We rent class sets of small machines to schools and science clubs, where pupils handle them hard. We want a palm-sized, six-legged walking robot whose legs are moved by linkages, with one on-off switch and no other controls.

1. Volume: 100 robots a year.
2. With its legs in any position, a robot fits a tray compartment 130 mm long, 100 mm wide and 85 mm deep.
3. Mass: under 65 g, so that a fall from a desk does little harm.
4. It walks straight ahead on a desk or smooth floor at 30 mm/s or more. It carries no load and needs no steering.
5. It stays upright while walking, and also when it is switched off at any point of its step.
6. It runs on 3.7 V, takes about 0.22 W while walking, and walks for at least 1 hour on a charge. Our chargers accept single lithium cells with a two-pin JST PH plug, 2 mm pitch.
7. Pupils will hold the legs while the power is on. After one minute of this nothing may be bent, slipped or too hot to touch, and the robot must walk again.
8. Our bench staff must be able to change the motor or the cell in ten minutes with hand tools, without cutting or regluing anything.
9. Use is indoors in dry rooms, at 10 to 35 °C.
10. Cost: materials and bought parts of no more than €30 a robot, and no more than €1,000 of tooling in total.

Please propose the layout, materials and processes.

## Design

## What the brief asks of the mechanism

The robot weighs about 55 g, so its legs carry 0.54 N. Walking is a light load. The hard case is a pupil holding one leg while the motor stalls, and that case sizes the wire, the sheet and the drive joint. The cost limit rules out a mould for each shape, and suggests sheet, wire, plain holes and one motor.

## A leg that keeps the body level

| Choice | Option | Result |
|---|---|---|
| Leg | Foot copies the crank's circle, throw 7.5 mm | Few parts, but the body drops 7.5 mm at each change of feet |
| | **Jansen linkage, same throw** | Ten strips a leg; the body drops about 3 mm |
| Crank | Three throws at 120° | Near and far feet land at different times, so the body rolls; bent in three planes |
| | **Flat: outer throws together, middle one opposite** | Near and far feet land together; bent in one plane |
| Motor and cell | Both on one side | 13 g at 36 mm out moves the centre of mass 13 × 36 / 55 = 8.5 mm sideways |
| | **One on each side** | Nearly balanced |
| Strips | Aluminium, 1 mm | About 11 g more, so 66 g: over the limit |
| | **PVC, 1 mm** | 55 g; also folds warm and takes cement |

The hips stand 35 mm either side of the crank. Each foot draws a loop about 18 mm long and 8 mm high. It moves back 17.4 mm in its half turn on the floor, so 60 rpm gives 2 × 17.4 × 1 = 35 mm/s.

## Standing on three feet

For most of a turn, two outer feet at one end and the middle foot at the other carry the robot. Lying flat, the outer soles reach 28 mm from the centre line and the middle ones about 5 mm. Halfway along, that leaves (28 + 5) / 2 = 16.5 mm of support on each side.

Once a turn only the two middle feet carry, with the outer soles about 0.5 mm off the floor. The middle feet are then tilted by about 9° and bear on the side edges of their soles, which end about 3 mm from the middle because the toes are slanted. The centre of mass has to lie within those 3 mm, which is why motor and cell can't share a side. The gearmotor, 6.7 g at 36 mm, faces about 6.5 g of cell, holder and switch parts at about the same distance. If the robot does lean, an outer sole catches it almost at once.

## Strips that share one crankpin

Strips are 5 mm wide and 1 mm thick, in four layers with 0.1 mm of play. The two legs of a pair sit one layer apart, so their four links interleave on a straight pin of 4.4 mm.

A stall of 55 N mm on a 7.5 mm throw pushes a link with 7.3 N when the link is square to the throw. The longest link, 36 mm, bows at π²EI/L² = 9.5 N (E = 3 GPa). In 0.8 mm sheet it would bow at 4.9 N, so the strips are 1 mm thick.

The pivots are M2 screws in plain 2.1 mm holes. Each nut is backed off three quarters of a turn and locked with glue on the screw's tip. At the hips, 1.15 mm holes on 1.1 mm wire limit tilt to 3°.

## A wire crank and a held leg

With 7.3 N on the middle pin and rails 53 mm apart, the bending moment is 7.3 × 53 / 4 = 97 N mm. In 1.1 mm wire that gives 32M/πd³ = 740 MPa. Soft wire would stay bent, so the crank is spring steel. This covers a link square to the throw, not one pulled near dead centre.

The links go on from the ends, round the bends. A 1 mm strip needs a 1.18 mm hole to pass a bend of 2.2 mm radius; the holes are 1.25 mm.

## Torque, and a motor that comes off

Lifting the body takes 0.54 N × 3.3 mm in a quarter turn, a mean of 1.1 N mm before friction. The gearmotor is rated at 30 N mm and stalls at 55.

Gluing the wire into the output would be cheapest, but changing the motor would break the bond. Instead a brass hub is locked on a flat of the crank by an M2 set screw. Its 3 mm D spigot plugs 5 mm into the output. The set screw should hold about 140 N mm, an estimate still to be tested.

Two struts run from the motor's screw to studs 35 mm apart on the rail. Their notches sit on the gear case with 0.1 mm of play and stop it turning. In a stall the studs see 55 / 35 = 1.6 N each.

## What each piece is made of

| Pieces | Material | Process and what it asks |
|---|---|---|
| 60 leg strips and links, 2 rails, 2 hangers, 2 struts, switch cover | PVC | Routed, because laser cutting PVC gives off corrosive gas; inside corners of 1 mm radius or more |
| 2 bridge halves, 8 foot pads, bracket, battery holder | PVC | Cut flat and shaped warm; bends of 1 mm inside radius or more, screw holes drilled afterwards |
| Switch plate, 2 cell stops | PVC | Milled from thick sheet, the plate with its two posts and each stop with its key |
| Crank, 2 hip shafts, cell pin | Stainless spring steel 301 | Crank bent flat, then its flat is ground; shafts and pin cut straight |
| Drive hub | Brass C360 | Turned, flat milled, cross hole tapped |
| 16 sleeves and retainers | TPU | Tube cut to length; its 1 mm bore grips the 1.1 mm wire |
| Switch board | FR4 | Etched and soldered |

Bought parts are the gearmotor, a 100 mAh pouch cell with protection board, the slide switch, a resettable fuse, connectors, foam tape, two nylon spacers, a set screw, 38 M2 screws and 39 nuts.

## One loop of current

The current runs from the cell through plug, switch, fuse and motor plug to the motor and back. Walking takes 0.06 A and a stall 0.3 A. A resettable fuse on the board, beside the motor socket, holds 0.1 A and trips by 0.25 A.

The cell's leads lie in an open notch of the bracket, so the cell comes out with its plug on. The motor leads snap into clips at both ends of the bridge and lie 13 to 14 mm below the crank's axis; the link ends on the crank reach less than 11 mm below it. The two connectors differ in size, so they can't be swapped.

## Building and repairing

1. Build each leg flat, with its screws standing head down as pins.
2. Thread the middle links on the crank, hang the middle legs and push in the hip shafts. Slide on the inner sleeves, add the near and far legs in the same way, then the crank sleeves and outer sleeves.
3. Fit this set to the motor rail; add bridge, battery rail and retainers.
4. Lock the hub, push on the motor with its struts, and fit two nuts.
5. Cement on bracket, holder and switch plate; fit the cell with its stops, pin and retainers, then board and cover; lay the leads.

To change the motor, undo those two nuts, pull one plug, unclip its leads and move both struts to the new motor; one screw holds them. 
Tape on the cell would have to be renewed with each new one, so a stop over each open end of the holder keeps the cell in. A wire pin above the cell joins the two stops, and a soft retainer grips each end of the pin. A key on each stop sits in the holder's mouth, so that the stop can't turn aside, and the cell keeps 0.5 mm of play between the keys, so that it isn't squeezed. To change the cell, pull its plug, lift out its leads, and pull off the retainer and the stop on their side; the cell then slides out under the pin.

## Check against the brief

- **Volume, 100:** met; no piece needs a mould.
- **Compartment:** met; about 116 × 88 × 73 mm at the worst leg positions, in 130 × 100 × 85 mm.
- **Mass:** 55 g by estimate; to be weighed.
- **Speed:** 35 mm/s worked out; to be tested.
- **Upright:** to be tested, above all on the two middle feet; before that, the centre of mass has to be worked out against their 3 mm.
- **Supply:** 3.7 V × 0.06 A = 0.22 W, and 100 / 60 = 1.7 h; to be tested. The charger's plug: met.
- **Held legs:** not met yet, and still to be tested. Near dead centre the link force rises above 7.3 N. A pushed link bows and springs back, but a pulled one doesn't limit the force on the crank. At 30° from dead centre it pulls with 7.3 / sin 30° = 14.6 N, and the wire sees about 1,480 MPa, roughly where spring wire stays bent. The gearmotor must give way to one with a lower stall torque, to be worked out for the 4.2 V of a full cell and at dead centre itself, where only the give of crank and leg limits the pull; the fuse must then be matched to its stall current, and the speed and walking current checked again. Heat isn't shown either: a stall puts 3.7 × 0.3 = 1.1 W into the present motor until the fuse trips, so the new one's trip time and surface temperature must be worked out and measured. The model that follows doesn't have this motor, and no robot should be released without it.
- **Motor and cell change:** no glued or cemented joint is opened and nothing is reglued, as stops hold the cell and not tape. The ten minutes are to be tested, and so is the stops' hold in a fall.
- **Dry rooms, 10 to 35 °C:** met; rigid PVC softens only near 75 °C, lithium cells are commonly charged at 0 to 45 °C, and the open pivots need no seals.
- **Cost:** not costed; materials and bought parts have to be priced against €30 a robot, and all jigs and forms against €1,000. Routed sheet, plain holes, bent wire and a single motor serve it.

Trade-offs I accept:

- The leg nuts are glued, so a broken strip is a slower repair than a motor.
- Feet at the two ends move at slightly different speeds, and scuff by about 3 mm in a step.
- The worm doesn't turn backwards, so a forced leg loads its teeth. That much I accept, but not broken teeth: the load from a pupil's push is still to be worked out, and the new gearmotor must bear it.
- The hub touches the output's face before the crank's sleeve reaches the rail, so a light end thrust reaches the gearmotor.
- The fuse rules out long runs at the rated torque.

design.py (build123d, millimetres) builds the pieces and their assembly, and ends with product, the parts list, where each made piece names the folder of its shop programs. Its other words: bodies: what moves as one, the first standing still; joins: how the copies of a body hold; joints: a tree, each at 0 in the pose drawn; loops: pins that close a linkage; cables: drawn only; order: each copy with the way it comes from, and how far; show: about six seconds of the product at work; along: threaded on before the wire is fixed; yearly: how many are made in a year; spec: the ratings, loads, sizes and flows of such a product; drives: what moves each axis; balances: it walks, flies, swims or balances. Part 1 of 2:

FILE: design.py
"""A six-legged Jansen walker of PVC strips, driven by one gearmotor through a wire crank."""
import math
from collections import namedtuple

from build123d import *


# Stock
SHEET = 1  # white rigid PVC
FOLD_R = 1  # inside radius of a warm fold
WIRE = 1.1  # the gauge of a paper clip, in spring temper: soft wire would take a set when the motor stalls
TUBE_D, TUBE_BORE = 3, 1  # clear tube, which grips the wire

# Fasteners: M2 x 0.4, nuts to ISO 4032
SCREW_D, SCREW_PITCH = 2, 0.4
HEAD_D, HEAD_H = 4, 0.8
FRAME_SCREW, SHORT_SCREW, PIVOT_SCREW, KNEE_SCREW, LONG_SCREW = 4, 5, 6, 7, 14
NUT_FLATS, NUT_H = 4, 1.6
SCREW_HOLE, TAP_DRILL = 2.1, 1.6
SHAFT_HOLE = 1.2  # in both rails, for the crank and the hip shafts
HIP_HOLE = 1.15  # a strip can tilt 3 degrees on its hip shaft, which keeps the leg in its plane
PIN_HOLE = 1.25  # passes round the bends of the crank

# Leg. A is the crankpin, B the hip, C and E the top joints, D and F the knees, G the foot.
HIP_X = 35
THROW = 7.5
CRANK_ANGLE = -118  # of the outer throws as drawn, from +x toward +z
STRIP_W, STRIP_END, STRIP_R = 5, 2.8, 1.8
PLAY = 0.1  # between strips that turn on each other
LAYER = SHEET + PLAY
PAIR_PITCH = 17
Strip = namedtuple("Strip", "name ends length depth")
STRIPS = {
    "b": Strip("Strip b", "BC", 20, 0),
    "d": Strip("Strip d", "BE", 19, LAYER),
    "e": Strip("Strip e", "CE", 25, 2 * LAYER),
    "i": Strip("Strip i", "DG", 27, LAYER - SHEET),
    "g": Strip("Strip g", "DF", 20, LAYER),
    "h": Strip("Strip h", "FG", 33, LAYER + SHEET),
    "c": Strip("Link c", "BD", 18, 2 * LAYER),
    "f": Strip("Link f", "EF", 19, 3 * LAYER),
    "j": Strip("Link j", "AC", 36, LAYER),
    "k": Strip("Link k", "AD", 33, 3 * LAYER),
}
PIVOTS = {"C": ("b", "e"), "E": ("d", "f"), "F": ("g", "f"), "G": ("i", "h"), "D": ("i", "k")}  # strips under head and nut
PAD_W, PAD_SOLE, PAD_R = 7, 11, 1.5
MIDDLE_SOLE = 5  # a middle foot has two short pads back to back, and passes the outer legs by 9
TOE_SLANT = 2  # lets a toe glance off a leg that is pushed against it
PAD_DROP = STRIP_END + FOLD_R + SHEET  # from the foot screw to the floor side of the sole
PAD_RISE = 3

# Crank and shafts
CRANK_R = 2 * WIRE  # centre line of the bends
WEB_Y = 2 * LAYER + CRANK_R  # from the middle of a crankpin to its webs
CRANK_END = 35.6  # from the middle to each end
FLAT_L, FLAT_DEPTH = 7.5, 0.2  # ground on the driven end, for the set screw
SHAFT_L = 67
WIRE_CHAMFER = 0.2
RETAINER_L = 5
END_PLAY = 0.5  # between a sleeve and its rail, for the scatter of cuts and folds

# Frame
RAIL_L, RAIL_H, RAIL_CLIP = 82, 10, 2
RAIL_Y = 26  # inner faces
FRAME_SCREW_X = 17.5
BRIDGE_W, BRIDGE_LEAN = 15, 30
BRIDGE_HOLE, BRIDGE_H = 22, 28  # rail screw and top, from the underside of the floor
BRIDGE_CLIP = (8, 4.5)  # the inner corner is trimmed level with the rail
FLANGE_H = 10
FLANGE_HOLE = (10, 6.5)
CLIP_AT, CLIP_HOLE, CLIP_RELIEF = (0.4, 3), 1.1, 3  # a hole that breaks the edge; a motor lead snaps in through its mouth of 0.75
STRUT_W, STRUT_RISE, STRUT_END = 10, 9, 4.5
STRUT_LAP = (4.5, 7)  # how far its upper and lower corners reach past the motor screw
NOTCH_PLAY = 0.1
SPACER_D, SPACER_BORE, SPACER_EDGE = 4, 2.2, 0.2
SPACERS = {1: 4, -1: 4 + SHEET}  # from the rail's nut to each strut; the struts lap at the motor screw
ROUTER_R = 1  # inside corners

# Gearmotor, about its output axis and inner face
CASE_W, CASE_D, CASE_TOP, CASE_BOTTOM, CASE_R = 13, 10.5, 6.5, -8, 1
CASE_SEAMS, CASE_SEAM = (4.5, 7.5), 0.3
EAR_T, EAR_TOP, EAR_CREST, EAR_SHOULDER = 1.5, 12, (-5.5, 1.5), 4
TAB_W, TAB_T, TAB_L = 4, 2, 10
TAB_HOLES, TAB_HOLE = (-9, -15.5), 1.6
CAN_D, CAN_FLATS, CAN_L, CAP_L, CAN_X = 10, 8, 8, 1.5, -1.5
TERMINAL_X, TERMINAL_L = 3.5, 1.5
CASE_SCREWS = ((4.5, 4.5), (-4.5, -12.2))
CASE_SCREW_D, CASE_HEAD_D, CASE_HEAD_H = 1.2, 2.2, 0.5
OUTPUT_D, OUTPUT_OUT, OUTPUT_IN = 5.5, 0.2, 6.5
OUTPUT_HOLE, OUTPUT_FLAT, OUTPUT_DEPTH, LEAD_IN = 3, 2.5, 5.5, 0.3  # takes the standard 3 mm D shaft, 2.5 over its flat

# Drive hub: locked on the crank's flat, it plugs into the output without glue.
HUB_D, HUB_BORE, HUB_EDGE = 6, 1.15, 0.2
SPIGOT_L, SPIGOT_PLAY = 5, 0.04
SET_SCREW_L, SET_SCREW_KEY = 3, 0.9  # ISO 4026; at 0.1 N m it holds 140 N mm on the flat, against 55 in a stall
SET_TAP_DEPTH, SET_DRILL_DEPTH = 3.3, 3.9

# Battery holder; heights are below the crank's axis
BRACKET_H, BRACKET_RISE, BRACKET_ANGLE, BRACKET_CROWN = 12, 3, 60, 16
CELL_WAY = (6, 10.5, 5)  # from, to and depth of the open notch in which the cell's leads are laid
PLUG_WAY = (6, 9)  # a notch in the crown, 4 clear of the bridge, which passes the motor's plug
HOLDER_L, HOLDER_H, HOLDER_D, HOLDER_TOP = 18, 25.5, 7.6, 1.7
SHOULDER_ANGLE, SHOULDER_R, CURL_R = 30, 6.4, 2.2
SEAM_Z, SEAM_GAP = 9.5, 0.4  # above the holder's underside
CELL_T, CELL_W, CELL_L, CELL_BOARD = 5, 20, 12, 3  # pouch cell 502015
CELL_LIFT = 1.7  # above the holder's underside
CELL_END = (CELL_L + CELL_BOARD) / 2  # the cell lies midway along the holder
CELL_PIN_AT, CELL_PIN_L = (22.7, 3.4), 29  # height above the holder's underside and depth from its back; clear of cell and roof
STOP_W, STOP_H, STOP_TOP = 7.4, 9, 2.5  # top: from the pin to the upper edge
STOP_KEY, STOP_KEY_TOP = (4.2, 4), 2.2  # the key lies below the pin, in the mouth of the holder
STOP_KEY_L = HOLDER_L / 2 - CELL_END - END_PLAY / 2
PLATE_H, PLATE_TOP = 11, 10.5
COVER_L, COVER_H, COVER_TOP, COVER_R = 18.5, 9, 11.2, 0.5
TAPE_H, TAPE_T, TAPE_NOTCH = 8, 1, 5

# Switch board, about its middle, with +y downward in the robot
BOARD_L, BOARD_H, BOARD_T, BOARD_TOP = 18, 10, 0.8, 11.5
LEAD_OUT = 0.3  # clipped leads under the board
SWITCH_AT = (-3.2, -3.2)
SWITCH_L, SWITCH_W, SWITCH_H, SWITCH_BASE = 8.6, 4.4, 4.5, 0.8
LEVER, LEVER_X, LEVER_Y, LEVER_TRAVEL = 2, 2, 1.5, 2
SWITCH_PINS, SWITCH_PEGS = (-2, 0, 2), (-4.1, 4.1)
SWITCH_PIN_HOLE, SWITCH_PEG_HOLE = 0.9, 1.5
# The board is screwed to one post of the switch plate and pegged on a second, right under the battery socket.
POST_AT, POST_D, POST_H, BOARD_SCREW_HOLE = (0.4, 2.4), 4.4, 5, 2.2
LEDGE_AT, LEDGE = (6.8, 3.3), (4, 2.6)
PEG_D, PEG_HOLE, PEG_LEAD_IN = 1.5, 1.6, 0.2
# Side-entry sockets. at: between the pins. body: width, height, and length before and behind the pins.
# nose and head: width, height and length of the plug inside and outside the socket. key: the rib that lets it in one way only.
Connector = namedtuple("Connector", "at body pitch pin hole nose head key pocket")
BATTERY_LINK = Connector((6, 0.6), (5.9, 4.8, 6.25, 1.35), 2, 0.5, 0.75, (4.7, 3.6, 4.85), (5.8, 4.5, 2), (1.2, 0.5), (1.5, 2.4))  # JST PH
MOTOR_LINK = Connector((-4.3, 1.1), (4.25, 3.5, 4.45, 1.05), 1.25, 0.3, 0.5, (3, 2.3, 2.75), (4.25, 3.2, 1.2), (0.8, 0.4), (1.05, 1.4))  # Molex PicoBlade
PLUG_GRIP = 0.04  # both plugs are held by friction
FUSE_AT, FUSE = (-7.7, 2), (1.6, 3.2, 0.8)  # size 1206
BATTERY_LEAD_D, MOTOR_LEAD_D = 1.2, 1


def sin(degrees):
    return math.sin(math.radians(degrees))


def cos(degrees):
    return math.cos(math.radians(degrees))


def meet(p, first, q, second, hand):
    """The joint of two strips that start at p and q, left of the line p-q for hand 1."""
    span = (q - p).length
    u = (q - p) / span
    a, b = STRIPS[first].length, STRIPS[second].length
    along = (a * a - b * b + span * span) / (2 * span)
    return p + u * along + Vector(-u.Z, 0, u.X) * hand * math.sqrt(a * a - along * along)


def linkage(end, angle):
    """The joints of a leg about the crank's axis, with its throw at that angle."""
    a, b = Vector(THROW * cos(angle), 0, THROW * sin(angle)), Vector(end * HIP_X, 0, 0)
    c, d = meet(a, "j", b, "b", end), meet(a, "k", b, "c", -end)
    e = meet(c, "e", b, "d", end)
    f = meet(e, "f", d, "g", end)
    return dict(zip("ABCDEFG", (a, b, c, d, e, f, meet(f, "h", d, "i", end))))


class Leg:
    """end: the hip that carries it. face: the side of its screw heads."""

    def __init__(self, number, pair, end, face):
        self.number, self.end, self.face = number, end, face
        self.toes = (face,) if pair else (face, -face)  # the ways that its soles point
        self.middle = pair * PAIR_PITCH
        self.angle = CRANK_ANGLE + (0 if pair else 180)
        self.joints = linkage(end, self.angle)
        self.up = (self.joints["D"] - self.joints["G"]).normalized()
        self.lowest = self.joints["G"].Z - PAD_DROP * self.up.Z - PAD_W / 2 * abs(self.up.X)

    def y(self, strip):
        """Middle plane of a strip. The legs of a pair are one layer apart, so that their links interleave on the crankpin."""
        return self.middle - self.face * (STRIPS[strip].depth - (2.5 if self.end == self.face else 1.5) * LAYER)

    def at(self, joint, y):
        return self.joints[joint] + Vector(0, y, HIP_Z)

    def strip(self, key):
        p, q = (self.at(joint, self.y(key) + SHEET / 2) for joint in STRIPS[key].ends)
        return Plane(p, x_dir=q - p, z_dir=(0, -1, 0)).location

    def pad(self, toe):
        """The first pad lies between strips i and h; a middle foot's second one lies under the nut."""
        y = self.y("g") if toe == self.face else self.y("h") + toe * SHEET
        return Plane(self.at("G", y - toe * SHEET / 2), x_dir=-self.up, z_dir=(0, toe, 0)).location

    def screw(self, joint):
        """The length of a screw. A pivot's stands 1.1 out of its nut, so that the locking glue stays clear of the strips."""
        if joint == "G":
            return SHORT_SCREW if self.middle else PIVOT_SCREW
        return KNEE_SCREW if joint == "D" else PIVOT_SCREW

    def fastener(self, joint, nut):
        """The seat of a screw's head or of its nut; only the foot screw is drawn tight."""
        side = -self.face if nut else self.face
        gap = PLAY / 2 if joint != "G" else SHEET * (len(self.toes) - 1) * nut
        return along_y(self.at(joint, self.y(PIVOTS[joint][nut]) + side * (SHEET / 2 + gap)), side)


def along_y(point, side):
    return Plane(point, x_dir=(1, 0, 0), z_dir=(0, side, 0)).location


LEGS = [Leg(1, -1, -1, -1), Leg(2, -1, 1, -1), Leg(3, 0, -1, -1), Leg(4, 0, 1, -1), Leg(5, 1, -1, 1), Leg(6, 1, 1, 1)]
NEAR, MIDDLE, FAR = LEGS[0:2], LEGS[2:4], LEGS[4:6]
OUTER_PADS, MIDDLE_PADS = ([(leg, toe) for leg in legs for toe in leg.toes] for legs in (NEAR + FAR, MIDDLE))
LEG_SCREWS = {length: [(leg, joint) for joint in PIVOTS for leg in LEGS if leg.screw(joint) == length] for length in (SHORT_SCREW, PIVOT_SCREW, KNEE_SCREW)}
HIP_Z = -min(leg.lowest for leg in LEGS)

# Sleeves space the three strips of each hip. They grip the shaft, and are slid up until the leg just swings freely.
SHORT_SLEEVE = RAIL_Y - END_PLAY - PAIR_PITCH - 3 * LAYER - PLAY / 2
SLEEVES = {
    "Outer sleeve short": SHORT_SLEEVE,
    "Outer sleeve long": SHORT_SLEEVE + LAYER,
    "Inner sleeve short": PAIR_PITCH - 3 * LAYER - PLAY,
    "Inner sleeve long": PAIR_PITCH - LAYER - PLAY,
    "Crank sleeve": RAIL_Y - END_PLAY - PAIR_PITCH - WEB_Y - CRANK_R,
    "Retainer": RETAINER_L,
}
RIDGE_X = FRAME_SCREW_X - BRIDGE_W / 2 * cos(BRIDGE_LEAN) - BRIDGE_HOLE * sin(BRIDGE_LEAN)
RIDGE_Z = HIP_Z + BRIDGE_W / 2 * sin(BRIDGE_LEAN) - BRIDGE_HOLE * cos(BRIDGE_LEAN)
SPACER_Y = RAIL_Y + SHEET + NUT_H
STRUT_Y = {end: SPACER_Y + length for end, length in SPACERS.items()}  # inner faces
MOTOR_Y = STRUT_Y[1] - EAR_T
HUB_Y = RAIL_Y + SHEET + END_PLAY
HUB_L = MOTOR_Y - OUTPUT_OUT - HUB_Y
HOLDER_Y = -RAIL_Y - BRACKET_RISE - SHEET
HOLDER_Z = HIP_Z - HOLDER_TOP - HOLDER_H
PLATE_Z = HIP_Z - PLATE_TOP - PLATE_H / 2
BOARD_Y = HOLDER_Y - HOLDER_D - SHEET - POST_H - BOARD_T
BOARD_Z = HIP_Z - BOARD_TOP - BOARD_H / 2
BOARD_HOLES = [
    *[(SWITCH_AT[0] + x, SWITCH_AT[1], SWITCH_PIN_HOLE) for x in SWITCH_PINS],
    *[(SWITCH_AT[0] + x, SWITCH_AT[1], SWITCH_PEG_HOLE) for x in SWITCH_PEGS],
    *[(link.at[0] + side * link.pitch / 2, link.at[1], link.hole) for link in (BATTERY_LINK, MOTOR_LINK) for side in (-1, 1)],
    (*POST_AT, BOARD_SCREW_HOLE),
    (*LEDGE_AT, PEG_HOLE),
]
LOW = (Align.CENTER, Align.CENTER, Align.MIN)


def strip(key):
    """A leg strip, from its first hole along +x."""
    _, ends, length, _ = STRIPS[key]
    with BuildPart() as piece:
        with BuildSketch():
            with Locations((length / 2, 0)):
                RectangleRounded(length + 2 * STRIP_END, STRIP_W, STRIP_R)
        extrude(amount=SHEET)
        for x, joint in zip((0, length), ends):
            with Locations((x, 0, SHEET)):
                Hole({"A": PIN_HOLE, "B": HIP_HOLE}.get(joint, SCREW_HOLE) / 2)
    return piece.part


def make_strip_b():
    return strip("b")


def make_strip_d():
    return strip("d")


def make_strip_e():
    return strip("e")


def make_strip_g():
    return strip("g")


def make_strip_h():
    return strip("h")


def make_strip_i():
    return strip("i")


def make_link_c():
    return strip("c")


def make_link_f():
    return strip("f")


def make_link_j():
    return strip("j")


def make_link_k():
    return strip("k")


def nearest(shapes, *points):
    return [shapes.sort_by_distance(point)[0] for point in points]


def pad_section(sole):
    """The upright lies on z = 0 round the screw; the sole is folded up at +x."""
    inner = PAD_DROP - SHEET
    with BuildSketch(Plane.XZ) as section:
        Polygon((-PAD_RISE, 0), (PAD_DROP, 0), (PAD_DROP, sole), (inner, sole), (inner, SHEET), (-PAD_RISE, SHEET), align=None)
        fillet(nearest(section.vertices(), (PAD_DROP, 0, 0)), FOLD_R + SHEET)
        fillet(nearest(section.vertices(), (inner, SHEET, 0)), FOLD_R)
    return section.sketch


def make_foot_pad():
    with BuildPart() as pad:
        extrude(pad_section(PAD_SOLE), amount=PAD_W / 2, both=True)
        fillet(pad.edges().filter_by(Axis.X).group_by(Axis.Z)[-1] + pad.edges().filter_by(Axis.Z).group_by(Axis.X)[0], PAD_R)
        with Locations((0, 0, SHEET)):
            Hole(SCREW_HOLE / 2)
    return pad.part


def make_middle_pad():
    with BuildPart() as pad:
        extrude(pad_section(MIDDLE_SOLE), amount=PAD_W / 2, both=True)
        chamfer(pad.edges().filter_by(Axis.X).group_by(Axis.Z)[-1], TOE_SLANT)
        fillet(pad.edges().filter_by(Axis.Z).group_by(Axis.X)[0], PAD_R)
        with Locations((0, 0, SHEET)):
            Hole(SCREW_HOLE / 2)
    return pad.part


def rail():
    with BuildPart() as piece:
        with BuildSketch() as outline:
            Rectangle(RAIL_L, RAIL_H)
            chamfer(outline.vertices(), RAIL_CLIP)
        extrude(amount=SHEET)
        with Locations((0, 0, SHEET)):
            with GridLocations(HIP_X, 0, 3, 1):
                Hole(SHAFT_HOLE / 2)
            with GridLocations(2 * FRAME_SCREW_X, 0, 2, 1):
                Hole(SCREW_HOLE / 2)
    return piece.part


def make_battery_rail():
    return rail()


def make_motor_rail():
    return rail()


def make_bridge_right():
    """Half of the roof-shaped floor, from the ridge at x = 0, with a leg to the near rail and a flange for its hanger."""
    near, far = -RAIL_Y, RAIL_Y - SHEET
    with BuildPart() as bridge:
        with BuildSketch(Plane.YZ) as section:
            Polygon((near, 0), (far, 0), (far, FLANGE_H), (far - SHEET, FLANGE_H), (far - SHEET, SHEET), (near + SHEET, SHEET), (near + SHEET, BRIDGE_H), (near, BRIDGE_H), align=None)
            fillet(nearest(section.vertices(), (near, 0, 0), (far, 0, 0)), FOLD_R + SHEET)
            fillet(nearest(section.vertices(), (near + SHEET, SHEET, 0), (far - SHEET, SHEET, 0)), FOLD_R)
        extrude(amount=BRIDGE_W)
        with BuildSketch(Plane.XZ):
            Polygon((0, BRIDGE_H - BRIDGE_CLIP[1]), (BRIDGE_CLIP[0], BRIDGE_H), (0, BRIDGE_H), align=None)
            with Locations((BRIDGE_W / 2, BRIDGE_HOLE)):
                Circle(SCREW_HOLE / 2)
        extrude(amount=RAIL_Y, mode=Mode.SUBTRACT)
        with BuildSketch(Plane.XZ):
            with Locations(FLANGE_HOLE):
                Circle(SCREW_HOLE / 2)
        extrude(amount=-RAIL_Y, mode=Mode.SUBTRACT)
        with BuildSketch(Plane.XZ):  # a clip at each end holds a motor lead taut along the ridge, below the crank
            with Locations(CLIP_AT):
                Circle(CLIP_HOLE / 2)
        extrude(amount=RAIL_Y, both=True, mode=Mode.SUBTRACT)
    return bridge.part


def make_bridge_left():
    with BuildPart() as bridge:
        add(mirror(make_bridge_right(), about=Plane.YZ, mode=Mode.PRIVATE))
    return bridge.part


def make_hanger():
    """The far leg of a bridge half."""
    with BuildPart() as hanger:
        with BuildSketch():
            Polygon((0, 0), (BRIDGE_W, 0), (BRIDGE_W, BRIDGE_H), (BRIDGE_CLIP[0], BRIDGE_H), (0, BRIDGE_H - BRIDGE_CLIP[1]), align=None)
            with Locations((0, CLIP_AT[1])):
                Circle(CLIP_RELIEF / 2, mode=Mode.SUBTRACT)
        extrude(amount=SHEET)
        with Locations((BRIDGE_W / 2, BRIDGE_HOLE, SHEET), (*FLANGE_HOLE, SHEET)):
            Hole(SCREW_HOLE / 2)
    return hanger.part


def make_motor_strut():
    """From the motor screw at the origin down to a rail screw. Its notch sits on the gear case and takes the torque."""
    foot = Vector(FRAME_SCREW_X, -STRUT_RISE)
    along = foot.normalized()
    across = Vector(-along.Y, along.X) * STRUT_W / 2
    slope, apex = STRUT_RISE / FRAME_SCREW_X, STRUT_W / 2 / along.X
    notch = Vector(CASE_W / 2 + NOTCH_PLAY, CASE_TOP + NOTCH_PLAY - STRUT_RISE)
    end = foot + along * STRUT_END
    with BuildPart() as strut:
        with BuildSketch() as outline:
            Polygon((0, apex), (-STRUT_LAP[0], apex - slope * STRUT_LAP[0]), (-STRUT_LAP[1], notch.Y), notch, (notch.X, -apex - slope * notch.X), end - across, end + across, align=None)
            fillet(nearest(outline.vertices(), notch), CASE_R + NOTCH_PLAY)
        extrude(amount=SHEET, dir=(0, 0, 1))
        with Locations((0, 0, SHEET), (foot.X, foot.Y, SHEET)):
            Hole(SCREW_HOLE / 2)
    return strut.part


BRACKET_RUN = BRACKET_RISE * cos(BRACKET_ANGLE) / sin(BRACKET_ANGLE)
BRACKET_TOP = HIP_Z - RAIL_H / 2 - PLAY
# The wings end on the slanting outer edges of the bridge's legs.
WING_X = [RIDGE_X + (BRIDGE_W + (z - RIDGE_Z) * sin(BRIDGE_LEAN)) / cos(BRIDGE_LEAN) for z in (BRACKET_TOP - BRACKET_H, BRACKET_TOP)]


def make_holder_bracket():
    """A hat section with its wings on z = 0 and its upper edge on y = 0. No lead has to be threaded through it without its plug."""
    crown = BRACKET_CROWN / 2
    mitre = SHEET * sin(BRACKET_ANGLE / 2) / cos(BRACKET_ANGLE / 2)
    under = [(crown + BRACKET_RUN - mitre, 0), (crown - mitre, BRACKET_RISE)]
    over = [(crown, BRACKET_RISE + SHEET), (crown + BRACKET_RUN, SHEET)]
    with BuildPart() as bracket:
        with BuildSketch(Plane.XZ) as section:
            Polygon((0, BRACKET_RISE), under[1], under[0], (WING_X[1], 0), (WING_X[1], SHEET), over[1], over[0], (0, BRACKET_RISE + SHEET), align=None)
            fillet(nearest(section.vertices(), under[0], over[0]), FOLD_R + SHEET)
            fillet(nearest(section.vertices(), under[1], over[1]), FOLD_R)
        extrude(amount=BRACKET_H, dir=(0, -1, 0))
        with BuildSketch():
            Polygon((WING_X[0], -BRACKET_H), (WING_X[1], -BRACKET_H), (WING_X[1], 0), align=None)
        extrude(amount=SHEET, mode=Mode.SUBTRACT)
        mirror(about=Plane.YZ)
        with BuildSketch():
            with Locations((CELL_WAY[0], 0)):
                Rectangle(CELL_WAY[1] - CELL_WAY[0], CELL_WAY[2], align=(Align.MIN, Align.MAX))
            with Locations((0, -BRACKET_H)):
                Rectangle(*PLUG_WAY, align=(Align.CENTER, Align.MIN))
        extrude(amount=BRACKET_RISE + SHEET, mode=Mode.SUBTRACT)
    return bracket.part


# Outside of the holder's section as (height, depth, outside radius): the flat back lies on depth 0.
HOLDER_PEAK = HOLDER_H + (FOLD_R + SHEET) * ((1 + sin(SHOULDER_ANGLE)) / cos(SHOULDER_ANGLE) - 1)
HOLDER_CORNERS = [
    (0, HOLDER_D, CURL_R + SHEET),
    (0, 0, CURL_R + SHEET),
    (HOLDER_PEAK, 0, FOLD_R + SHEET),
    (HOLDER_PEAK - HOLDER_D * sin(SHOULDER_ANGLE) / cos(SHOULDER_ANGLE), HOLDER_D, SHOULDER_R + SHEET),
]


def make_battery_holder():
    """A strip curled round the cell, its back on z = 0 and its underside on y = 0. The switch plate closes the seam."""
    with BuildPart() as holder:
        with BuildSketch(Plane.YZ) as section:
            Polygon(*[corner[:2] for corner in HOLDER_CORNERS], align=None)
            for height, depth, radius in HOLDER_CORNERS:
                fillet(nearest(section.vertices(), (height, depth, 0)), radius)
            offset(amount=-SHEET, mode=Mode.SUBTRACT)
            with Locations((SEAM_Z, HOLDER_D)):
                Rectangle(SEAM_GAP, 3 * SHEET, mode=Mode.SUBTRACT)
        extrude(amount=HOLDER_L / 2, both=True)
    return holder.part


def panel(length, height, thickness):
    with BuildPart() as piece:
        with BuildSketch():
            RectangleRounded(length, height, COVER_R)
        extrude(amount=thickness)
    return piece.part


def on_plate(x, y):
    """Where a point of the board lies over the switch plate."""
    return x, BOARD_Z - y - PLATE_Z


def make_switch_plate():
    """Its posts carry the board, and take the push and pull of the plugs."""
    with BuildPart() as plate:
        add(panel(HOLDER_L, PLATE_H, SHEET))
        with BuildSketch(Plane.XY.offset(SHEET)):
            with Locations(on_plate(*POST_AT)):
                Circle(POST_D / 2)
            with Locations(on_plate(*LEDGE_AT)):
                RectangleRounded(*LEDGE, COVER_R)
        extrude(amount=POST_H)
        with Locations((*on_plate(*LEDGE_AT), SHEET + POST_H)):
            Cylinder(PEG_D / 2, BOARD_T, align=LOW)
        chamfer(plate.edges().sort_by(Axis.Z)[-1], PEG_LEAD_IN)
        with Locations((*on_plate(*POST_AT), SHEET + POST_H)):
            Hole(SCREW_D / 2)
    return plate.part


def make_switch_cover():
    return panel(COVER_L, COVER_H, SHEET)


def make_cell_stop():
    """The hole for the cell's pin is at the origin and the face toward the holder on z = 0. The key keeps it from turning."""
    with BuildPart() as stop:
        with Locations((0, STOP_TOP - STOP_H / 2)):
            add(panel(STOP_W, STOP_H, SHEET))
        with BuildSketch():
            with Locations((0, -STOP_KEY_TOP - STOP_KEY[1] / 2)):
                RectangleRounded(*STOP_KEY, COVER_R)
        extrude(amount=-STOP_KEY_L)
        with Locations((0, 0, SHEET)):
            Hole(SHAFT_HOLE / 2)
    return stop.part


def make_cell_pin():
    with BuildPart() as pin:
        Cylinder(WIRE / 2, CELL_PIN_L)
        chamfer(pin.edges().filter_by(GeomType.CIRCLE), WIRE_CHAMFER)
    return pin.part


def make_foam_tape():
    """About the board's middle, level with its upper edge, and notched round the head of its screw."""
    with BuildPart() as tape:
        with Locations((0, (BOARD_H - TAPE_H) / 2)):
            add(panel(BOARD_L, TAPE_H, TAPE_T))
        with Locations((POST_AT[0], -POST_AT[1])):
            Box(TAPE_NOTCH, TAPE_NOTCH, TAPE_T, align=LOW, mode=Mode.SUBTRACT)
    return tape.part


def make_switch_board():
    with BuildPart() as board:
        Box(BOARD_L, BOARD_H, BOARD_T, align=LOW)
        for x, y, d in BOARD_HOLES:
            with Locations((x, y, BOARD_T)):
                Hole(d / 2)
    return board.part


def crank_line():
    """Corners of the flat crank along y: outer throws toward +x, the middle one toward -x."""
    points = [(0, -CRANK_END)]
    for pair in (-1, 0, 1):
        x, y = THROW if pair else -THROW, pair * PAIR_PITCH
        points += [(0, y - WEB_Y), (x, y - WEB_Y), (x, y + WEB_Y), (0, y + WEB_Y)]
    return points + [(0, CRANK_END)]


def make_crank():
    with BuildPart() as crank:
        with BuildLine() as line:
            FilletPolyline(*crank_line(), radius=CRANK_R)
        with BuildSketch(Plane.XZ.offset(CRANK_END)):
            Circle(WIRE / 2)
        sweep(path=line.line)
        chamfer(crank.faces().filter_by(GeomType.PLANE).edges(), WIRE_CHAMFER)
        with Locations((0, CRANK_END - FLAT_L / 2, WIRE / 2 - FLAT_DEPTH)):
            Box(WIRE, FLAT_L, WIRE, align=LOW, mode=Mode.SUBTRACT)
    return crank.part


def make_drive_hub():
    """The face toward the rail is on z = 0; the set screw and the spigot's flat are toward -y."""
    with BuildPart() as hub:
        Cylinder(HUB_D / 2, HUB_L, align=LOW)
        chamfer(hub.edges().sort_by(Axis.Z)[-1], HUB_EDGE)
        with Locations((0, 0, HUB_L)):
            Cylinder((OUTPUT_HOLE - SPIGOT_PLAY) / 2, SPIGOT_L, align=LOW)
        chamfer(hub.edges().sort_by(Axis.Z)[-1], LEAD_IN)
        with Locations((0, OUTPUT_HOLE / 2 - OUTPUT_FLAT + SPIGOT_PLAY / 2, HUB_L)):
            Box(HUB_D, HUB_D, SPIGOT_L, align=(Align.CENTER, Align.MAX, Align.MIN), mode=Mode.SUBTRACT)
        with Locations(Plane.XY.rotated((180, 0, 0))):
            CounterSinkHole(HUB_BORE / 2, HUB_BORE / 2 + LEAD_IN, counter_sink_angle=90)
        with Locations(Plane((0, -HUB_D / 2, HUB_L / 2), z_dir=(0, -1, 0))):
            CounterBoreHole(TAP_DRILL / 2, SCREW_D / 2, SET_TAP_DEPTH, SET_DRILL_DEPTH)
    return hub.part


def make_set_screw():
    """The middle of its top face is on the origin."""
    with BuildPart() as screw:
        with Locations((0, 0, -SET_SCREW_L)):
            Cylinder(SCREW_D / 2, SET_SCREW_L, align=LOW)
        chamfer(screw.edges().sort_by(Axis.Z)[0], SCREW_D / 8)
        with BuildSketch():
            RegularPolygon(SET_SCREW_KEY / 2, 6, major_radius=False)
        extrude(amount=-0.4 * SET_SCREW_L, mode=Mode.SUBTRACT)
    return screw.part


def make_spacer(length):
    with BuildPart() as spacer:
        Cylinder(SPACER_D / 2, length, align=LOW)
        chamfer(spacer.edges().filter_by(GeomType.CIRCLE), SPACER_EDGE)
        Hole(SPACER_BORE / 2)
    return spacer.part


def make_hip_shaft():
    with BuildPart() as shaft:
        Cylinder(WIRE / 2, SHAFT_L)
        chamfer(shaft.edges().filter_by(GeomType.CIRCLE), WIRE_CHAMFER)
    return shaft.part


def sleeve(name):
    with BuildPart() as piece:
        with BuildSketch():
            Circle(TUBE_D / 2)
            Circle(TUBE_BORE / 2, mode=Mode.SUBTRACT)
        extrude(amount=SLEEVES[name])
    return piece.part


def make_outer_sleeve_short():
    return sleeve("Outer sleeve short")


def make_outer_sleeve_long():
    return sleeve("Outer sleeve long")


def make_inner_sleeve_short():
    return sleeve("Inner sleeve short")


def make_inner_sleeve_long():
    return sleeve("Inner sleeve long")


def make_crank_sleeve():
    return sleeve("Crank sleeve")


def make_retainer():
    return sleeve("Retainer")


def make_screw(length, d=SCREW_D, head_d=HEAD_D, head_h=HEAD_H):
    """Wafer head with a cross recess, bearing on z = 0."""
    with BuildPart() as screw:
        Cylinder(head_d / 2, head_h, align=LOW)
        fillet(screw.edges().sort_by(Axis.Z)[-1], head_h / 2)
        with Locations((0, 0, -length)):
            Cylinder(d / 2, length, align=LOW)
        chamfer(screw.edges().sort_by(Axis.Z)[0], d / 10)
        for plane in (Plane.XZ, Plane.YZ):
            with BuildSketch(plane):
                Polygon((-0.6 * d, head_h), (-0.25 * d, -0.1 * d), (0.25 * d, -0.1 * d), (0.6 * d, head_h), align=None)
            extrude(amount=d / 8, both=True, mode=Mode.SUBTRACT)
    return screw.part


def make_nut():
    corner = NUT_FLATS / 2 / cos(30)
    with BuildPart() as nut:
        with BuildSketch(Plane.XZ) as section:
            Polygon((SCREW_D / 2, 0), (corner + PLAY, 0), (corner + PLAY, NUT_H), (SCREW_D / 2, NUT_H), align=None)
            chamfer(section.vertices().group_by(Axis.X)[-1], 0.35)
        revolve(axis=Axis.Z)
        with BuildSketch():
            RegularPolygon(corner, 6)
        extrude(amount=NUT_H, mode=Mode.INTERSECT)
    return nut.part


def make_gearmotor_case():
    """Inner face on z = 0, output axis at the origin, +y upward."""
    half = CASE_W / 2
    with BuildPart() as case:
        with BuildSketch() as outline:
            with Locations((0, (CASE_TOP + CASE_BOTTOM) / 2)):
                Rectangle(CASE_W, CASE_TOP - CASE_BOTTOM)
            fillet(outline.vertices().group_by(Axis.Y)[-1], CASE_R)
        extrude(amount=CASE_D)
        for z in CASE_SEAMS:  # between the three shells of the case
            with BuildSketch(Plane.XY.offset(z)):
                add(outline.sketch)
                offset(amount=-CASE_SEAM, mode=Mode.SUBTRACT)
            extrude(amount=CASE_SEAM, mode=Mode.SUBTRACT)
        with BuildSketch() as ear:
            Polygon((half, 0), (half, STRUT_RISE), (EAR_SHOULDER, STRUT_RISE), (EAR_CREST[1], EAR_TOP), (EAR_CREST[0], EAR_TOP), (-half, CASE_TOP), (-half, 0), align=None)
            fillet(ear.vertices().group_by(Axis.Y)[-1], CASE_R)
        extrude(amount=EAR_T)
        with BuildSketch(Plane.XY.offset(CASE_D - TAB_T)) as tab:  # second mounting lug, beside the motor
            with Locations((TAB_W / 2 - half, CASE_BOTTOM - TAB_L / 2)):
                Rectangle(TAB_W, TAB_L)
            fillet(tab.vertices().group_by(Axis.Y)[0], CASE_R)
        extrude(amount=TAB_T)
        with Locations((0, STRUT_RISE, EAR_T)):
            Hole(SCREW_HOLE / 2)
        with Locations(*[(TAB_W / 2 - half, y, CASE_D) for y in TAB_HOLES]):
            Hole(TAB_HOLE / 2)
        with Locations(*[(x, y, CASE_D) for x, y in CASE_SCREWS]):
            CounterBoreHole(CASE_SCREW_D / 2, CASE_HEAD_D / 2 + PLAY, CASE_HEAD_H, TAB_T)
        Cylinder(OUTPUT_D / 2 + PLAY / 2, OUTPUT_IN + PLAY / 2, align=LOW, mode=Mode.SUBTRACT)
    return case.part


def make_gearmotor_screw():
    return make_screw(TAB_T - CASE_HEAD_H, CASE_SCREW_D, CASE_HEAD_D, CASE_HEAD_H)


def can_section(drop):
    with BuildSketch(Plane((-CAN_X, CASE_BOTTOM - drop, CASE_D / 2), x_dir=(1, 0, 0), z_dir=(0, -1, 0))) as section:
        Circle(CAN_D / 2)
        Rectangle(CAN_D, CAN_FLATS, mode=Mode.INTERSECT)
    return section.sketch


def make_gearmotor_can():
    with BuildPart() as can:
        extrude(can_section(0), amount=CAN_L)
    return can.part


def make_gearmotor_cap():
    """Brush holder, with the rear bearing's boss and both terminals."""
    with BuildPart() as cap:
        extrude(can_section(CAN_L), amount=CAP_L)
        with Locations(Plane((-CAN_X, CASE_BOTTOM - CAN_L - CAP_L, CASE_D / 2), x_dir=(1, 0, 0), z_dir=(0, -1, 0))):
            Cylinder(2, 0.8, align=LOW)
            with GridLocations(2 * TERMINAL_X, 0, 2, 1):
                Box(0.3, 1.5, TERMINAL_L, align=LOW)
    return cap.part


def make_gearmotor_output():
    with BuildPart() as output:
        with Locations((0, 0, -OUTPUT_OUT)):
            Cylinder(OUTPUT_D / 2, OUTPUT_OUT + OUTPUT_IN, align=LOW)
        with BuildSketch(Plane.XY.offset(-OUTPUT_OUT)):
            Circle(OUTPUT_HOLE / 2)
            with Locations((0, (OUTPUT_HOLE - OUTPUT_FLAT) / 2)):
                Rectangle(OUTPUT_HOLE, OUTPUT_FLAT, mode=Mode.INTERSECT)
        extrude(amount=OUTPUT_DEPTH, mode=Mode.SUBTRACT)
        chamfer(output.faces().sort_by(Axis.Z)[0].inner_wires()[0].edges(), LEAD_IN)
    return output.part


def make_cell():
    """Back on z = 0; the end that carries its protection board is at x = 0."""
    with BuildPart() as cell:
        with Locations((-CELL_L / 2, 0, 0)):
            Box(CELL_L, CELL_W, CELL_T, align=LOW)
        fillet(cell.edges().filter_by(Axis.X), 0.3 * CELL_T)
    return cell.part


def make_cell_board():
    with BuildPart() as board:
        with Locations((CELL_BOARD / 2, 0, CELL_T / 2)):
            Box(CELL_BOARD, CELL_W - 3, CELL_T - 1.4)
        fillet(board.faces().sort_by(Axis.X)[-1].edges(), 0.5)
    return board.part


def make_slide_switch_body():
    """Right-angle switch seated on z = 0, its lever toward -y."""
    lead = BOARD_T + LEAD_OUT
    with BuildPart() as body:
        with Locations(Location((0, 0, SWITCH_W / 2), (90, 0, 0))):
            Box(SWITCH_L - 0.4, SWITCH_W - 0.4, SWITCH_H)  # base
            with Locations((0, 0, SWITCH_BASE / 2)):
                Box(SWITCH_L, SWITCH_W, SWITCH_H - SWITCH_BASE)  # steel frame folded round it
            with Locations((0, 0, SWITCH_H / 2)):
                Box(LEVER_X + LEVER_TRAVEL + PLAY / 2, LEVER_Y + PLAY, 2, mode=Mode.SUBTRACT)
        with Locations(*[(x, 0, -lead) for x in SWITCH_PINS]):
            Box(0.6, 0.4, lead, align=LOW)
        with Locations(*[(x, 0, -lead) for x in SWITCH_PEGS]):
            Box(0.3, 1.1, lead, align=LOW)
    return body.part


def make_slide_switch_lever():
    with BuildPart() as lever:  # in the off position
        with Locations(Location((-LEVER_TRAVEL / 2, 0.95 - SWITCH_H / 2, SWITCH_W / 2), (90, 0, 0))):
            Box(LEVER_X, LEVER_Y, LEVER + 0.95, align=LOW)
    return lever.part


def make_fuse():
    with BuildPart() as fuse:
        Box(*FUSE, align=LOW)
    return fuse.part


def mouth(link):
    _, height, front, _ = link.body
    return Plane((0, -front, height / 2), x_dir=(1, 0, 0), z_dir=(0, 1, 0))


def plug_section(link, play):
    width, height, _ = link.nose
    with BuildSketch(mouth(link)) as section:
        Rectangle(width + play, height + play)
        with Locations((0, -height / 2)):
            Rectangle(link.key[0] + play, link.key[1] + play)
    return section.sketch


def socket(link):
    """Seated on z = 0 with its pins on y = 0 and its mouth toward -y."""
    width, height, front, back = link.body
    with BuildPart() as piece:
        with Locations((0, (back - front) / 2, 0)):
            Box(width, front + back, height, align=LOW)
        extrude(plug_section(link, -PLUG_GRIP), amount=link.nose[2], mode=Mode.SUBTRACT)
        with Locations((0, 0, -BOARD_T - LEAD_OUT)):
            with GridLocations(link.pitch, 0, 2, 1):
                Box(link.pin, link.pin, BOARD_T + LEAD_OUT, align=LOW)
    return piece.part


def plug(link):
    """Its head is free at both ends, where two fingernails grip it."""
    width, height, length = link.head
    with BuildPart() as piece:
        extrude(plug_section(link, 0), amount=link.nose[2])
        with BuildSketch(mouth(link)):
            Rectangle(width, height)
        extrude(amount=-length)
        with BuildSketch(mouth(link).offset(-length)):  # a pocket for each crimped lead
            with GridLocations(link.pitch, 0, 2, 1):
                Rectangle(*link.pocket)
        extrude(amount=1, mode=Mode.SUBTRACT)
    return piece.part


def make_battery_socket():
    return socket(BATTERY_LINK)


def make_battery_plug():
    return plug(BATTERY_LINK)


def make_motor_socket():
    return socket(MOTOR_LINK)


def make_motor_plug():
    return plug(MOTOR_LINK)


def upright(x, y, z, side=-1):
    """A flat piece stood up with its y upward and its z toward that side of the robot."""
    return Plane((x, y, z), x_dir=(-side, 0, 0), z_dir=(0, side, 0)).location


def leaning(end):
    return Location((end * RIDGE_X, 0, RIDGE_Z), (0, end * BRIDGE_LEAN, 0))


def on_shaft(end, y, side):
    return along_y((end * HIP_X, y, HIP_Z), side)


def past_hip(leg, side):
    """Where a sleeve starts beside a leg's three hip strips."""
    return on_shaft(leg.end, leg.y("d") + side * (1.5 * LAYER + PLAY / 2), side)


def at_rail_screw(end, y, side):
    return along_y((end * FRAME_SCREW_X, y, HIP_Z), side)


def on_cell_pin(end, x):
    """A seat on the cell's pin, that far from its middle and facing outward, with its y upward."""
    return Plane((end * x, HOLDER_Y - CELL_PIN_AT[1], HOLDER_Z + CELL_PIN_AT[0]), x_dir=(0, end, 0), z_dir=(end, 0, 0)).location


def at_flange_screw(end, y, side):
    return leaning(end) * along_y((end * FLANGE_HOLE[0], y, FLANGE_HOLE[1]), side)

ENDS = (-1, 1)
CRANK_PLACE = Location((0, 0, HIP_Z), (0, -CRANK_ANGLE, 0))
MOTOR_PLACE = upright(0, MOTOR_Y, HIP_Z, 1)
BOARD_PLACE = along_y((0, BOARD_Y, BOARD_Z), 1)
SWITCH_PLACE = BOARD_PLACE * Pos(*SWITCH_AT, BOARD_T)
BATTERY_LINK_PLACE = BOARD_PLACE * Pos(*BATTERY_LINK.at, BOARD_T)
MOTOR_LINK_PLACE = BOARD_PLACE * Pos(*MOTOR_LINK.at, BOARD_T) * Rot(Z=180)
CELL_Z = HOLDER_Z + CELL_LIFT + CELL_W / 2
CELL_PLACE = upright(CELL_END - CELL_BOARD, HOLDER_Y - SHEET, CELL_Z)

if __name__ == "__main__":
    b, d, e, g, h, i = make_strip_b(), make_strip_d(), make_strip_e(), make_strip_g(), make_strip_h(), make_strip_i()
    c, f, j, k = make_link_c(), make_link_f(), make_link_j(), make_link_k()
    pad, middle_pad, hanger, strut, shaft = make_foot_pad(), make_middle_pad(), make_hanger(), make_motor_strut(), make_hip_shaft()
    outer_short, outer_long, inner_short, inner_long = make_outer_sleeve_short(), make_outer_sleeve_long(), make_inner_sleeve_short(), make_inner_sleeve_long()
    crank_sleeve, retainer, cell_stop = make_crank_sleeve(), make_retainer(), make_cell_stop()
    frame_screw, short_screw, pivot_screw, knee_screw, long_screw = (make_screw(length) for length in (FRAME_SCREW, SHORT_SCREW, PIVOT_SCREW, KNEE_SCREW, LONG_SCREW))
    nut, case_screw = make_nut(), make_gearmotor_screw()
    assembly = Compound(children=[
        upright(0, -RAIL_Y, HIP_Z) * make_battery_rail(),  # Battery rail-1
        upright(0, RAIL_Y, HIP_Z, 1) * make_motor_rail(),  # Motor rail-1
        leaning(-1) * make_bridge_left(),  # Bridge left-1
        leaning(1) * make_bridge_right(),  # Bridge right-1
        *[leaning(end) * upright(0, RAIL_Y - SHEET / 2 + end * SHEET / 2, 0, -end) * hanger for end in ENDS],  # Hanger
        *[upright(0, STRUT_Y[end] + SHEET / 2 + end * SHEET / 2, HIP_Z + STRUT_RISE, -end) * strut for end in ENDS],  # Motor strut
        *[on_shaft(end, 0, 1) * shaft for end in ENDS],  # Hip shaft
        *[past_hip(leg, leg.face) * outer_short for leg in (LEGS[0], LEGS[5])],  # Outer sleeve short
        *[past_hip(leg, leg.face) * outer_long for leg in (LEGS[4], LEGS[1])],  # Outer sleeve long
        *[past_hip(leg, -1) * inner_short for leg in MIDDLE],  # Inner sleeve short
        *[past_hip(leg, 1) * inner_long for leg in MIDDLE],  # Inner sleeve long
        *[on_shaft(end, side * (RAIL_Y + SHEET), side) * retainer for side in ENDS for end in ENDS],  # Retainer
        CRANK_PLACE * make_crank(),  # Crank-1
        *[along_y((0, side * (RAIL_Y - END_PLAY), HIP_Z), -side) * crank_sleeve for side in ENDS],  # Crank sleeve
        CRANK_PLACE * along_y((0, HUB_Y, 0), 1) * make_drive_hub(),  # Drive hub-1
        CRANK_PLACE * Pos(0, HUB_Y + HUB_L / 2, WIRE / 2 - FLAT_DEPTH + SET_SCREW_L) * make_set_screw(),  # Set screw-1
        *[leg.strip("b") * b for leg in LEGS],  # Strip b
        *[leg.strip("d") * d for leg in LEGS],  # Strip d
        *[leg.strip("e") * e for leg in LEGS],  # Strip e
        *[leg.strip("g") * g for leg in LEGS],  # Strip g
        *[leg.strip("h") * h for leg in LEGS],  # Strip h
        *[leg.strip("i") * i for leg in LEGS],  # Strip i
        *[leg.strip("c") * c for leg in LEGS],  # Link c
        *[leg.strip("f") * f for leg in LEGS],  # Link f
        *[leg.strip("j") * j for leg in LEGS],  # Link j
        *[leg.strip("k") * k for leg in LEGS],  # Link k
        *[leg.pad(toe) * pad for leg, toe in OUTER_PADS],  # Foot pad
        *[leg.pad(toe) * middle_pad for leg, toe in MIDDLE_PADS],  # Middle pad
        *[leg.fastener(joint, False) * short_screw for leg, joint in LEG_SCREWS[SHORT_SCREW]],  # Screw M2x5
        BOARD_PLACE * Pos(*POST_AT) * Rot(X=180) * short_screw,  # Screw M2x5
        *[at_rail_screw(end, -RAIL_Y - SHEET, -1) * frame_screw for end in ENDS],  # Screw M2x4
        *[at_flange_screw(end, RAIL_Y, 1) * frame_screw for end in ENDS],  # Screw M2x4
        *[leg.fastener(joint, False) * pivot_screw for leg, joint in LEG_SCREWS[PIVOT_SCREW]],  # Screw M2x6
        along_y((0, STRUT_Y[-1] + SHEET, HIP_Z + STRUT_RISE), 1) * pivot_screw,  # Screw M2x6
        *[leg.fastener(joint, False) * knee_screw for leg, joint in LEG_SCREWS[KNEE_SCREW]],  # Screw M2x7
        *[at_rail_screw(end, RAIL_Y - SHEET, -1) * long_screw for end in ENDS],  # Screw M2x14
        *[leg.fastener(joint, True) * nut for joint in PIVOTS for leg in LEGS],  # Nut
        *[at_rail_screw(end, SHEET - RAIL_Y, 1) * nut for end in ENDS],  # Nut
        *[at_flange_screw(end, RAIL_Y - 2 * SHEET, -1) * nut for end in ENDS],  # Nut
        *[at_rail_screw(end, RAIL_Y + SHEET, 1) * nut for end in ENDS],  # Nut
        *[at_rail_screw(end, STRUT_Y[end] + SHEET, 1) * nut for end in ENDS],  # Nut
        along_y((0, MOTOR_Y, HIP_Z + STRUT_RISE), -1) * nut,  # Nut
        at_rail_screw(1, SPACER_Y, 1) * make_spacer(SPACERS[1]),  # Spacer short-1
        at_rail_screw(-1, SPACER_Y, 1) * make_spacer(SPACERS[-1]),  # Spacer long-1
        MOTOR_PLACE * make_gearmotor_case(),  # Gearmotor case-1
        MOTOR_PLACE * make_gearmotor_can(),  # Gearmotor can-1
        MOTOR_PLACE * make_gearmotor_cap(),  # Gearmotor cap-1
        *[MOTOR_PLACE * Pos(x, y, CASE_D - CASE_HEAD_H) * case_screw for x, y in CASE_SCREWS],  # Gearmotor screw
        CRANK_PLACE * along_y((0, MOTOR_Y, 0), 1) * make_gearmotor_output(),  # Gearmotor output-1
        upright(0, -RAIL_Y, BRACKET_TOP) * make_holder_bracket(),  # Holder bracket-1
        upright(0, HOLDER_Y, HOLDER_Z) * make_battery_holder(),  # Battery holder-1
        CELL_PLACE * make_cell(),  # Cell-1
        CELL_PLACE * make_cell_board(),  # Cell board-1
        *[on_cell_pin(end, HOLDER_L / 2) * cell_stop for end in ENDS],  # Cell stop
        on_cell_pin(1, 0) * make_cell_pin(),  # Cell pin-1
        *[on_cell_pin(end, HOLDER_L / 2 + SHEET) * retainer for end in ENDS],  # Retainer
        upright(0, HOLDER_Y - HOLDER_D, PLATE_Z) * make_switch_plate(),  # Switch plate-1
        BOARD_PLACE * make_switch_board(),  # Switch board-1
        SWITCH_PLACE * make_slide_switch_body(),  # Slide switch body-1
        SWITCH_PLACE * make_slide_switch_lever(),  # Slide switch lever-1
        BOARD_PLACE * Pos(*FUSE_AT, BOARD_T) * make_fuse(),  # Fuse-1
        BATTERY_LINK_PLACE * make_battery_socket(),  # Battery socket-1
        BATTERY_LINK_PLACE * make_battery_plug(),  # Battery plug-1
        MOTOR_LINK_PLACE * make_motor_socket(),  # Motor socket-1
        MOTOR_LINK_PLACE * make_motor_plug(),  # Motor plug-1
        upright(0, BOARD_Y, BOARD_Z) * make_foam_tape(),  # Foam tape-1
        upright(0, BOARD_Y - TAPE_T, HIP_Z - COVER_TOP - COVER_H / 2) * make_switch_cover(),  # Switch cover-1
    ])

X, Y, Z = [1, 0, 0], [0, 1, 0], [0, 0, 1]
GEARMOTOR = "micro worm gear motor 3.7 V, 200:1, 60 rpm at 0.06 A, 0.3 A stalled, output with 3 mm D bore"
CELL = "lithium polymer pouch cell 502015, 3.7 V, 100 mAh, with protection board"
SWITCH = "SK-12D07 side-lever switch, 0.3 A 30 V, leads clipped"


def made(name, material, finish):
    return {name: {"folder": name.lower().replace(" ", "_"), "material": material, "finish": finish}}


def bought_screw(length):
    thread = {"male": True, "d": SCREW_D, "pitch": SCREW_PITCH, "from": [0, 0, 0], "to": [0, 0, -length]}
    return {f"Screw M2x{length}": {"bought": f"wafer head machine screw M2x{length}, cross recess PH0, nickel-plated", "material": "steel", "finish": "nickel steel", "threads": [thread]}}


def bought_spacer(name, length):
    return {name: {"bought": f"round spacer M2 x {length}, bore {SPACER_BORE}, outside {SPACER_D}, nylon", "material": "pa6", "finish": "natural white nylon", "grams": 0.05}}


def of(leg, *keys):
    return [f"{STRIPS[key].name}-{leg.number}" for key in keys]


def screw_of(leg, joint):
    length = leg.screw(joint)
    return f"Screw M2x{length}-{LEG_SCREWS[length].index((leg, joint)) + 1}"


def pads_of(leg):
    name, pads = ("Foot pad", OUTER_PADS) if leg.middle else ("Middle pad", MIDDLE_PADS)
    return [f"{name}-{pads.index((leg, toe)) + 1}" for toe in leg.toes]


def nut_of(leg, joint):
    return f"Nut-{list(PIVOTS).index(joint) * len(LEGS) + leg.number}"


def bolts(leg, joints):
    return [name(leg, joint) for joint in joints for name in (screw_of, nut_of)]


def leg_bodies(leg):
    n = leg.number
    return {
        f"upper triangle {n}": of(leg, *"bde") + bolts(leg, "CE"),
        f"lower triangle {n}": of(leg, *"ghi") + bolts(leg, "DFG") + pads_of(leg),
        **{f"link {key} {n}": of(leg, key) for key in "cfjk"},
    }


def pivot(leg, joint, key):
    return {"at": list(leg.at(joint, leg.y(key))), "axis": Y}


def swing(leg, key, on=None):
    """How far a strip rocks about +y in one turn of the crank, on the frame or on another strip."""
    def turned(joints, strip):
        p, q = STRIPS[strip].ends
        was, now = leg.joints[q] - leg.joints[p], joints[q] - joints[p]
        return math.degrees(math.atan2(was.cross(now).Y, was.dot(now)))

    poses = [linkage(leg.end, leg.angle + turn) for turn in range(0, 360, 5)]
    angles = [turned(pose, key) - (turned(pose, on) if on else 0) for pose in poses]
    return {"range": [math.floor(min(angles)), math.ceil(max(angles))]}


def leg_joints(leg):
    n = leg.number
    return [{"name": f"{name} {n}", "type": "hinge", "on": on, "moves": moves, **pivot(leg, joint, key), **limits} for name, on, moves, joint, key, limits in (
        ("hip", "frame", f"upper triangle {n}", "B", "d", swing(leg, "d")),
        ("rocker", "frame", f"link c {n}", "B", "c", swing(leg, "c")),
        ("upper crankpin", "crank", f"link j {n}", "A", "j", {}),
        ("lower crankpin", "crank", f"link k {n}", "A", "k", {}),
        ("inner knee", f"link c {n}", f"lower triangle {n}", "D", "c", swing(leg, "g", "c")),
        ("outer top", f"upper triangle {n}", f"link f {n}", "E", "f", swing(leg, "f", "d")),
    )]


def leg_loops(leg):
    n = leg.number
    return [{"between": [f"link {key} {n}", f"{half} triangle {n}"], **pivot(leg, joint, key)} for key, half, joint in (("j", "upper", "C"), ("k", "lower", "D"), ("f", "lower", "F"))]


def put(copies, way, travel=40):
    return {"put": [copies] if isinstance(copies, str) else copies, "from": way, "travel": travel}


def toward(side):
    return [0, side, 0]


def copies(name, *numbers):
    return [f"{name}-{n}" for n in numbers]


def threading(pair, key):
    """Two links are slid round the bends of the crank from the side of their screw heads, the inner one first."""
    return [{"put": of(leg, key), "along": "Crank-1"} for leg in sorted(pair, key=lambda leg: leg.face * leg.y(key))]


def leg_groups(leg):
    """A leg is built flat on the bench. Its screws stand head down as pins, and each strip drops over them."""
    first_pad, *second_pad = pads_of(leg)
    layers = [*of(leg, "i", "d"), first_pad, *of(leg, *"gechf"), *second_pad, [nut_of(leg, joint) for joint in "EFG"]]
    return [
        {"group": f"leg {leg.number}", "steps": [{"put": [screw_of(leg, joint) for joint in "DEFG"]}, *[put(layer, toward(-leg.face), 15) for layer in layers]]},
        {"group": f"top pin {leg.number}", "steps": [{"put": [screw_of(leg, "C")]}, put(of(leg, "b"), toward(-leg.face), 15)]},
    ]


def hanging(pair):
    """Each leg is hung on its link k by the knee screw; an outer leg slides on to its hip shaft in the same move."""
    steps = threading(pair, "k")
    for leg in pair:
        steps += [put(f"@leg {leg.number}", toward(leg.face)), put(nut_of(leg, "D"), toward(-leg.face), 4)]
    return steps


def closing(pair):
    """Strip b slides along the hip shaft, and its screw picks up link j and then strip e."""
    steps = threading(pair, "j")
    for leg in pair:
        steps += [put(f"@top pin {leg.number}", toward(leg.face)), put(nut_of(leg, "C"), toward(-leg.face), 4)]
    return steps


def lead(colour, d, *points):
    return {"d": d, "finish": f"{colour} plastic", "through": [["frame", list(point), list(way)] for point, way in points]}


def crimp(link, place, side):
    """Where a lead leaves its plug, on the side toward -x or +x."""
    pocket = (place * Pos(0, 1 - link.body[2] - link.head[2], link.body[1] / 2)).position
    return pocket + Vector(side * link.pitch / 2, 0, 0)


CHANNEL_Y = -RAIL_Y - SHEET - 1.2  # the battery leads' way between rail and holder


def battery_lead(colour, side):
    """From the plug over the holder, down behind it, out through the bracket's open notch and round into the holder's end.

    The cell slides in and out with its plug on, and its leads are laid in from above. It is charged in place through the plug.
    """
    start = crimp(BATTERY_LINK, BATTERY_LINK_PLACE, side)
    apart, floor, end = -side * (BATTERY_LEAD_D + PLAY) / 2, BRACKET_TOP - CELL_WAY[2], HOLDER_L / 2
    turn, inward, radius = Vector(end, HOLDER_Y - 0.6, HOLDER_Z + 8), Vector(0, -sin(40), -cos(40)), 4.4 + apart
    return lead(colour, BATTERY_LEAD_D,
                (start, (0, 0, 1)),
                (start + Vector(-0.4 - side * 0.7, 2.2 + side, 6.5 - side * 0.2), (-0.1 - side * 0.25, 0.7, 1)),
                ((5.6 + 1.4 * apart, HOLDER_Y - 2.4, HIP_Z + 0.4), (-0.1, 1, 0)),
                ((5.6 + 1.4 * apart, CHANNEL_Y, HIP_Z - 3.9), (0.35, 0, -1)),
                ((end + 0.5 + apart / 2, CHANNEL_Y, floor + 1.8 + apart), (1, 0, -0.9)),
                ((end + 3 + apart, CHANNEL_Y - 0.2, floor - 3.5), (0.3, -0.1, -1)),
                (turn + Vector(radius, 0, 0), inward),
                (turn + inward * radius, (-1, 0, 0)),
                (turn + inward * radius - Vector(end - CELL_END, 0, 0), (-1, 0, 0)))


def motor_lead(side):
    """From the plug under the holder, up behind it, from clip to clip along the ridge of the bridge, and down to a terminal.

    The leads come soldered to the motor, and go through the frame plug first.
    """
    start = crimp(MOTOR_LINK, MOTOR_LINK_PLACE, side)
    clip = (leaning(side) * Pos(side * CLIP_AT[0], 0, CLIP_AT[1])).position
    x, bend = side * (MOTOR_LEAD_D + PLAY) / 2, 3 * MOTOR_LEAD_D
    terminal = Vector(CAN_X + side * TERMINAL_X, MOTOR_Y + CASE_D / 2, HIP_Z + CASE_BOTTOM - CAN_L - CAP_L - TERMINAL_L + 0.5)
    return lead("blue", MOTOR_LEAD_D,
                (start, (0, 0, -1)),
                ((start.X + 1.3, HOLDER_Y - 5, HOLDER_Z - 1.6), (0.25, 1, 0)),
                ((x - 1.2, -RAIL_Y - bend - 0.2, HOLDER_Z + 3.5), (0.2, 0, 1)),
                ((clip.X, -RAIL_Y - bend - 0.2, clip.Z - bend - 0.2), (0, 0, 1)),
                ((clip.X, -RAIL_Y, clip.Z), (0, 1, 0)),
                ((x, -PAIR_PITCH, RIDGE_Z + 1.5), (0, 1, 0)),
                ((x, PAIR_PITCH - 2, RIDGE_Z + 1.5), (0, 1, 0)),
                ((clip.X, RAIL_Y - SHEET, clip.Z), (0, 1, 0)),
                ((clip.X + (terminal.X - clip.X) / 10, RAIL_Y + bend, clip.Z - bend - 1), (0.05 * (terminal.X - clip.X), 0, -1)),
                (((clip.X + terminal.X) / 2, MOTOR_Y + 1.8, terminal.Z - 2.2), (0.15 * (terminal.X - clip.X), 1, 0)),
                (terminal, (0.15 * (terminal.X - clip.X), 1, 1.4)))


GEARMOTOR_PARTS = ["Gearmotor case-1", "Gearmotor can-1", "Gearmotor cap-1", "Gearmotor output-1", *copies("Gearmotor screw", 1, 2)]
MOTOR_SCREW, BOARD_SCREW = (f"Screw M2x{length}-{len(LEG_SCREWS[length]) + 1}" for length in (PIVOT_SCREW, SHORT_SCREW))

product = {
    "name": "Linkage walking robot",
    "yearly": 100,
    "pieces": {
        **{key: value for name in ("Battery rail", "Motor rail", "Bridge left", "Bridge right", "Hanger", "Motor strut", "Foot pad", "Middle pad", "Holder bracket", "Battery holder", "Switch plate", "Switch cover", "Cell stop", *[s.name for s in STRIPS.values()])
           for key, value in made(name, "PVC", "#efeee2 plastic").items()},
        **{key: value for name in SLEEVES for key, value in made(name, "TPU", "#c9cb8e plastic").items()},
        **made("Crank", "stainless spring steel 301", "stainless steel"),
        **made("Hip shaft", "stainless spring steel 301", "stainless steel"),
        **made("Cell pin", "stainless spring steel 301", "stainless steel"),
        **made("Drive hub", "brass C360", "brass"),
        **made("Switch board", "FR4", "white plastic"),
        **bought_screw(FRAME_SCREW),
        **bought_screw(SHORT_SCREW),
        **bought_screw(PIVOT_SCREW),
        **bought_screw(KNEE_SCREW),
        **bought_screw(LONG_SCREW),
        "Nut": {"bought": "ISO4032 M2", "finish": "nickel steel"},
        "Set screw": {"bought": f"ISO4026 M2x{SET_SCREW_L}", "finish": "blackened steel"},
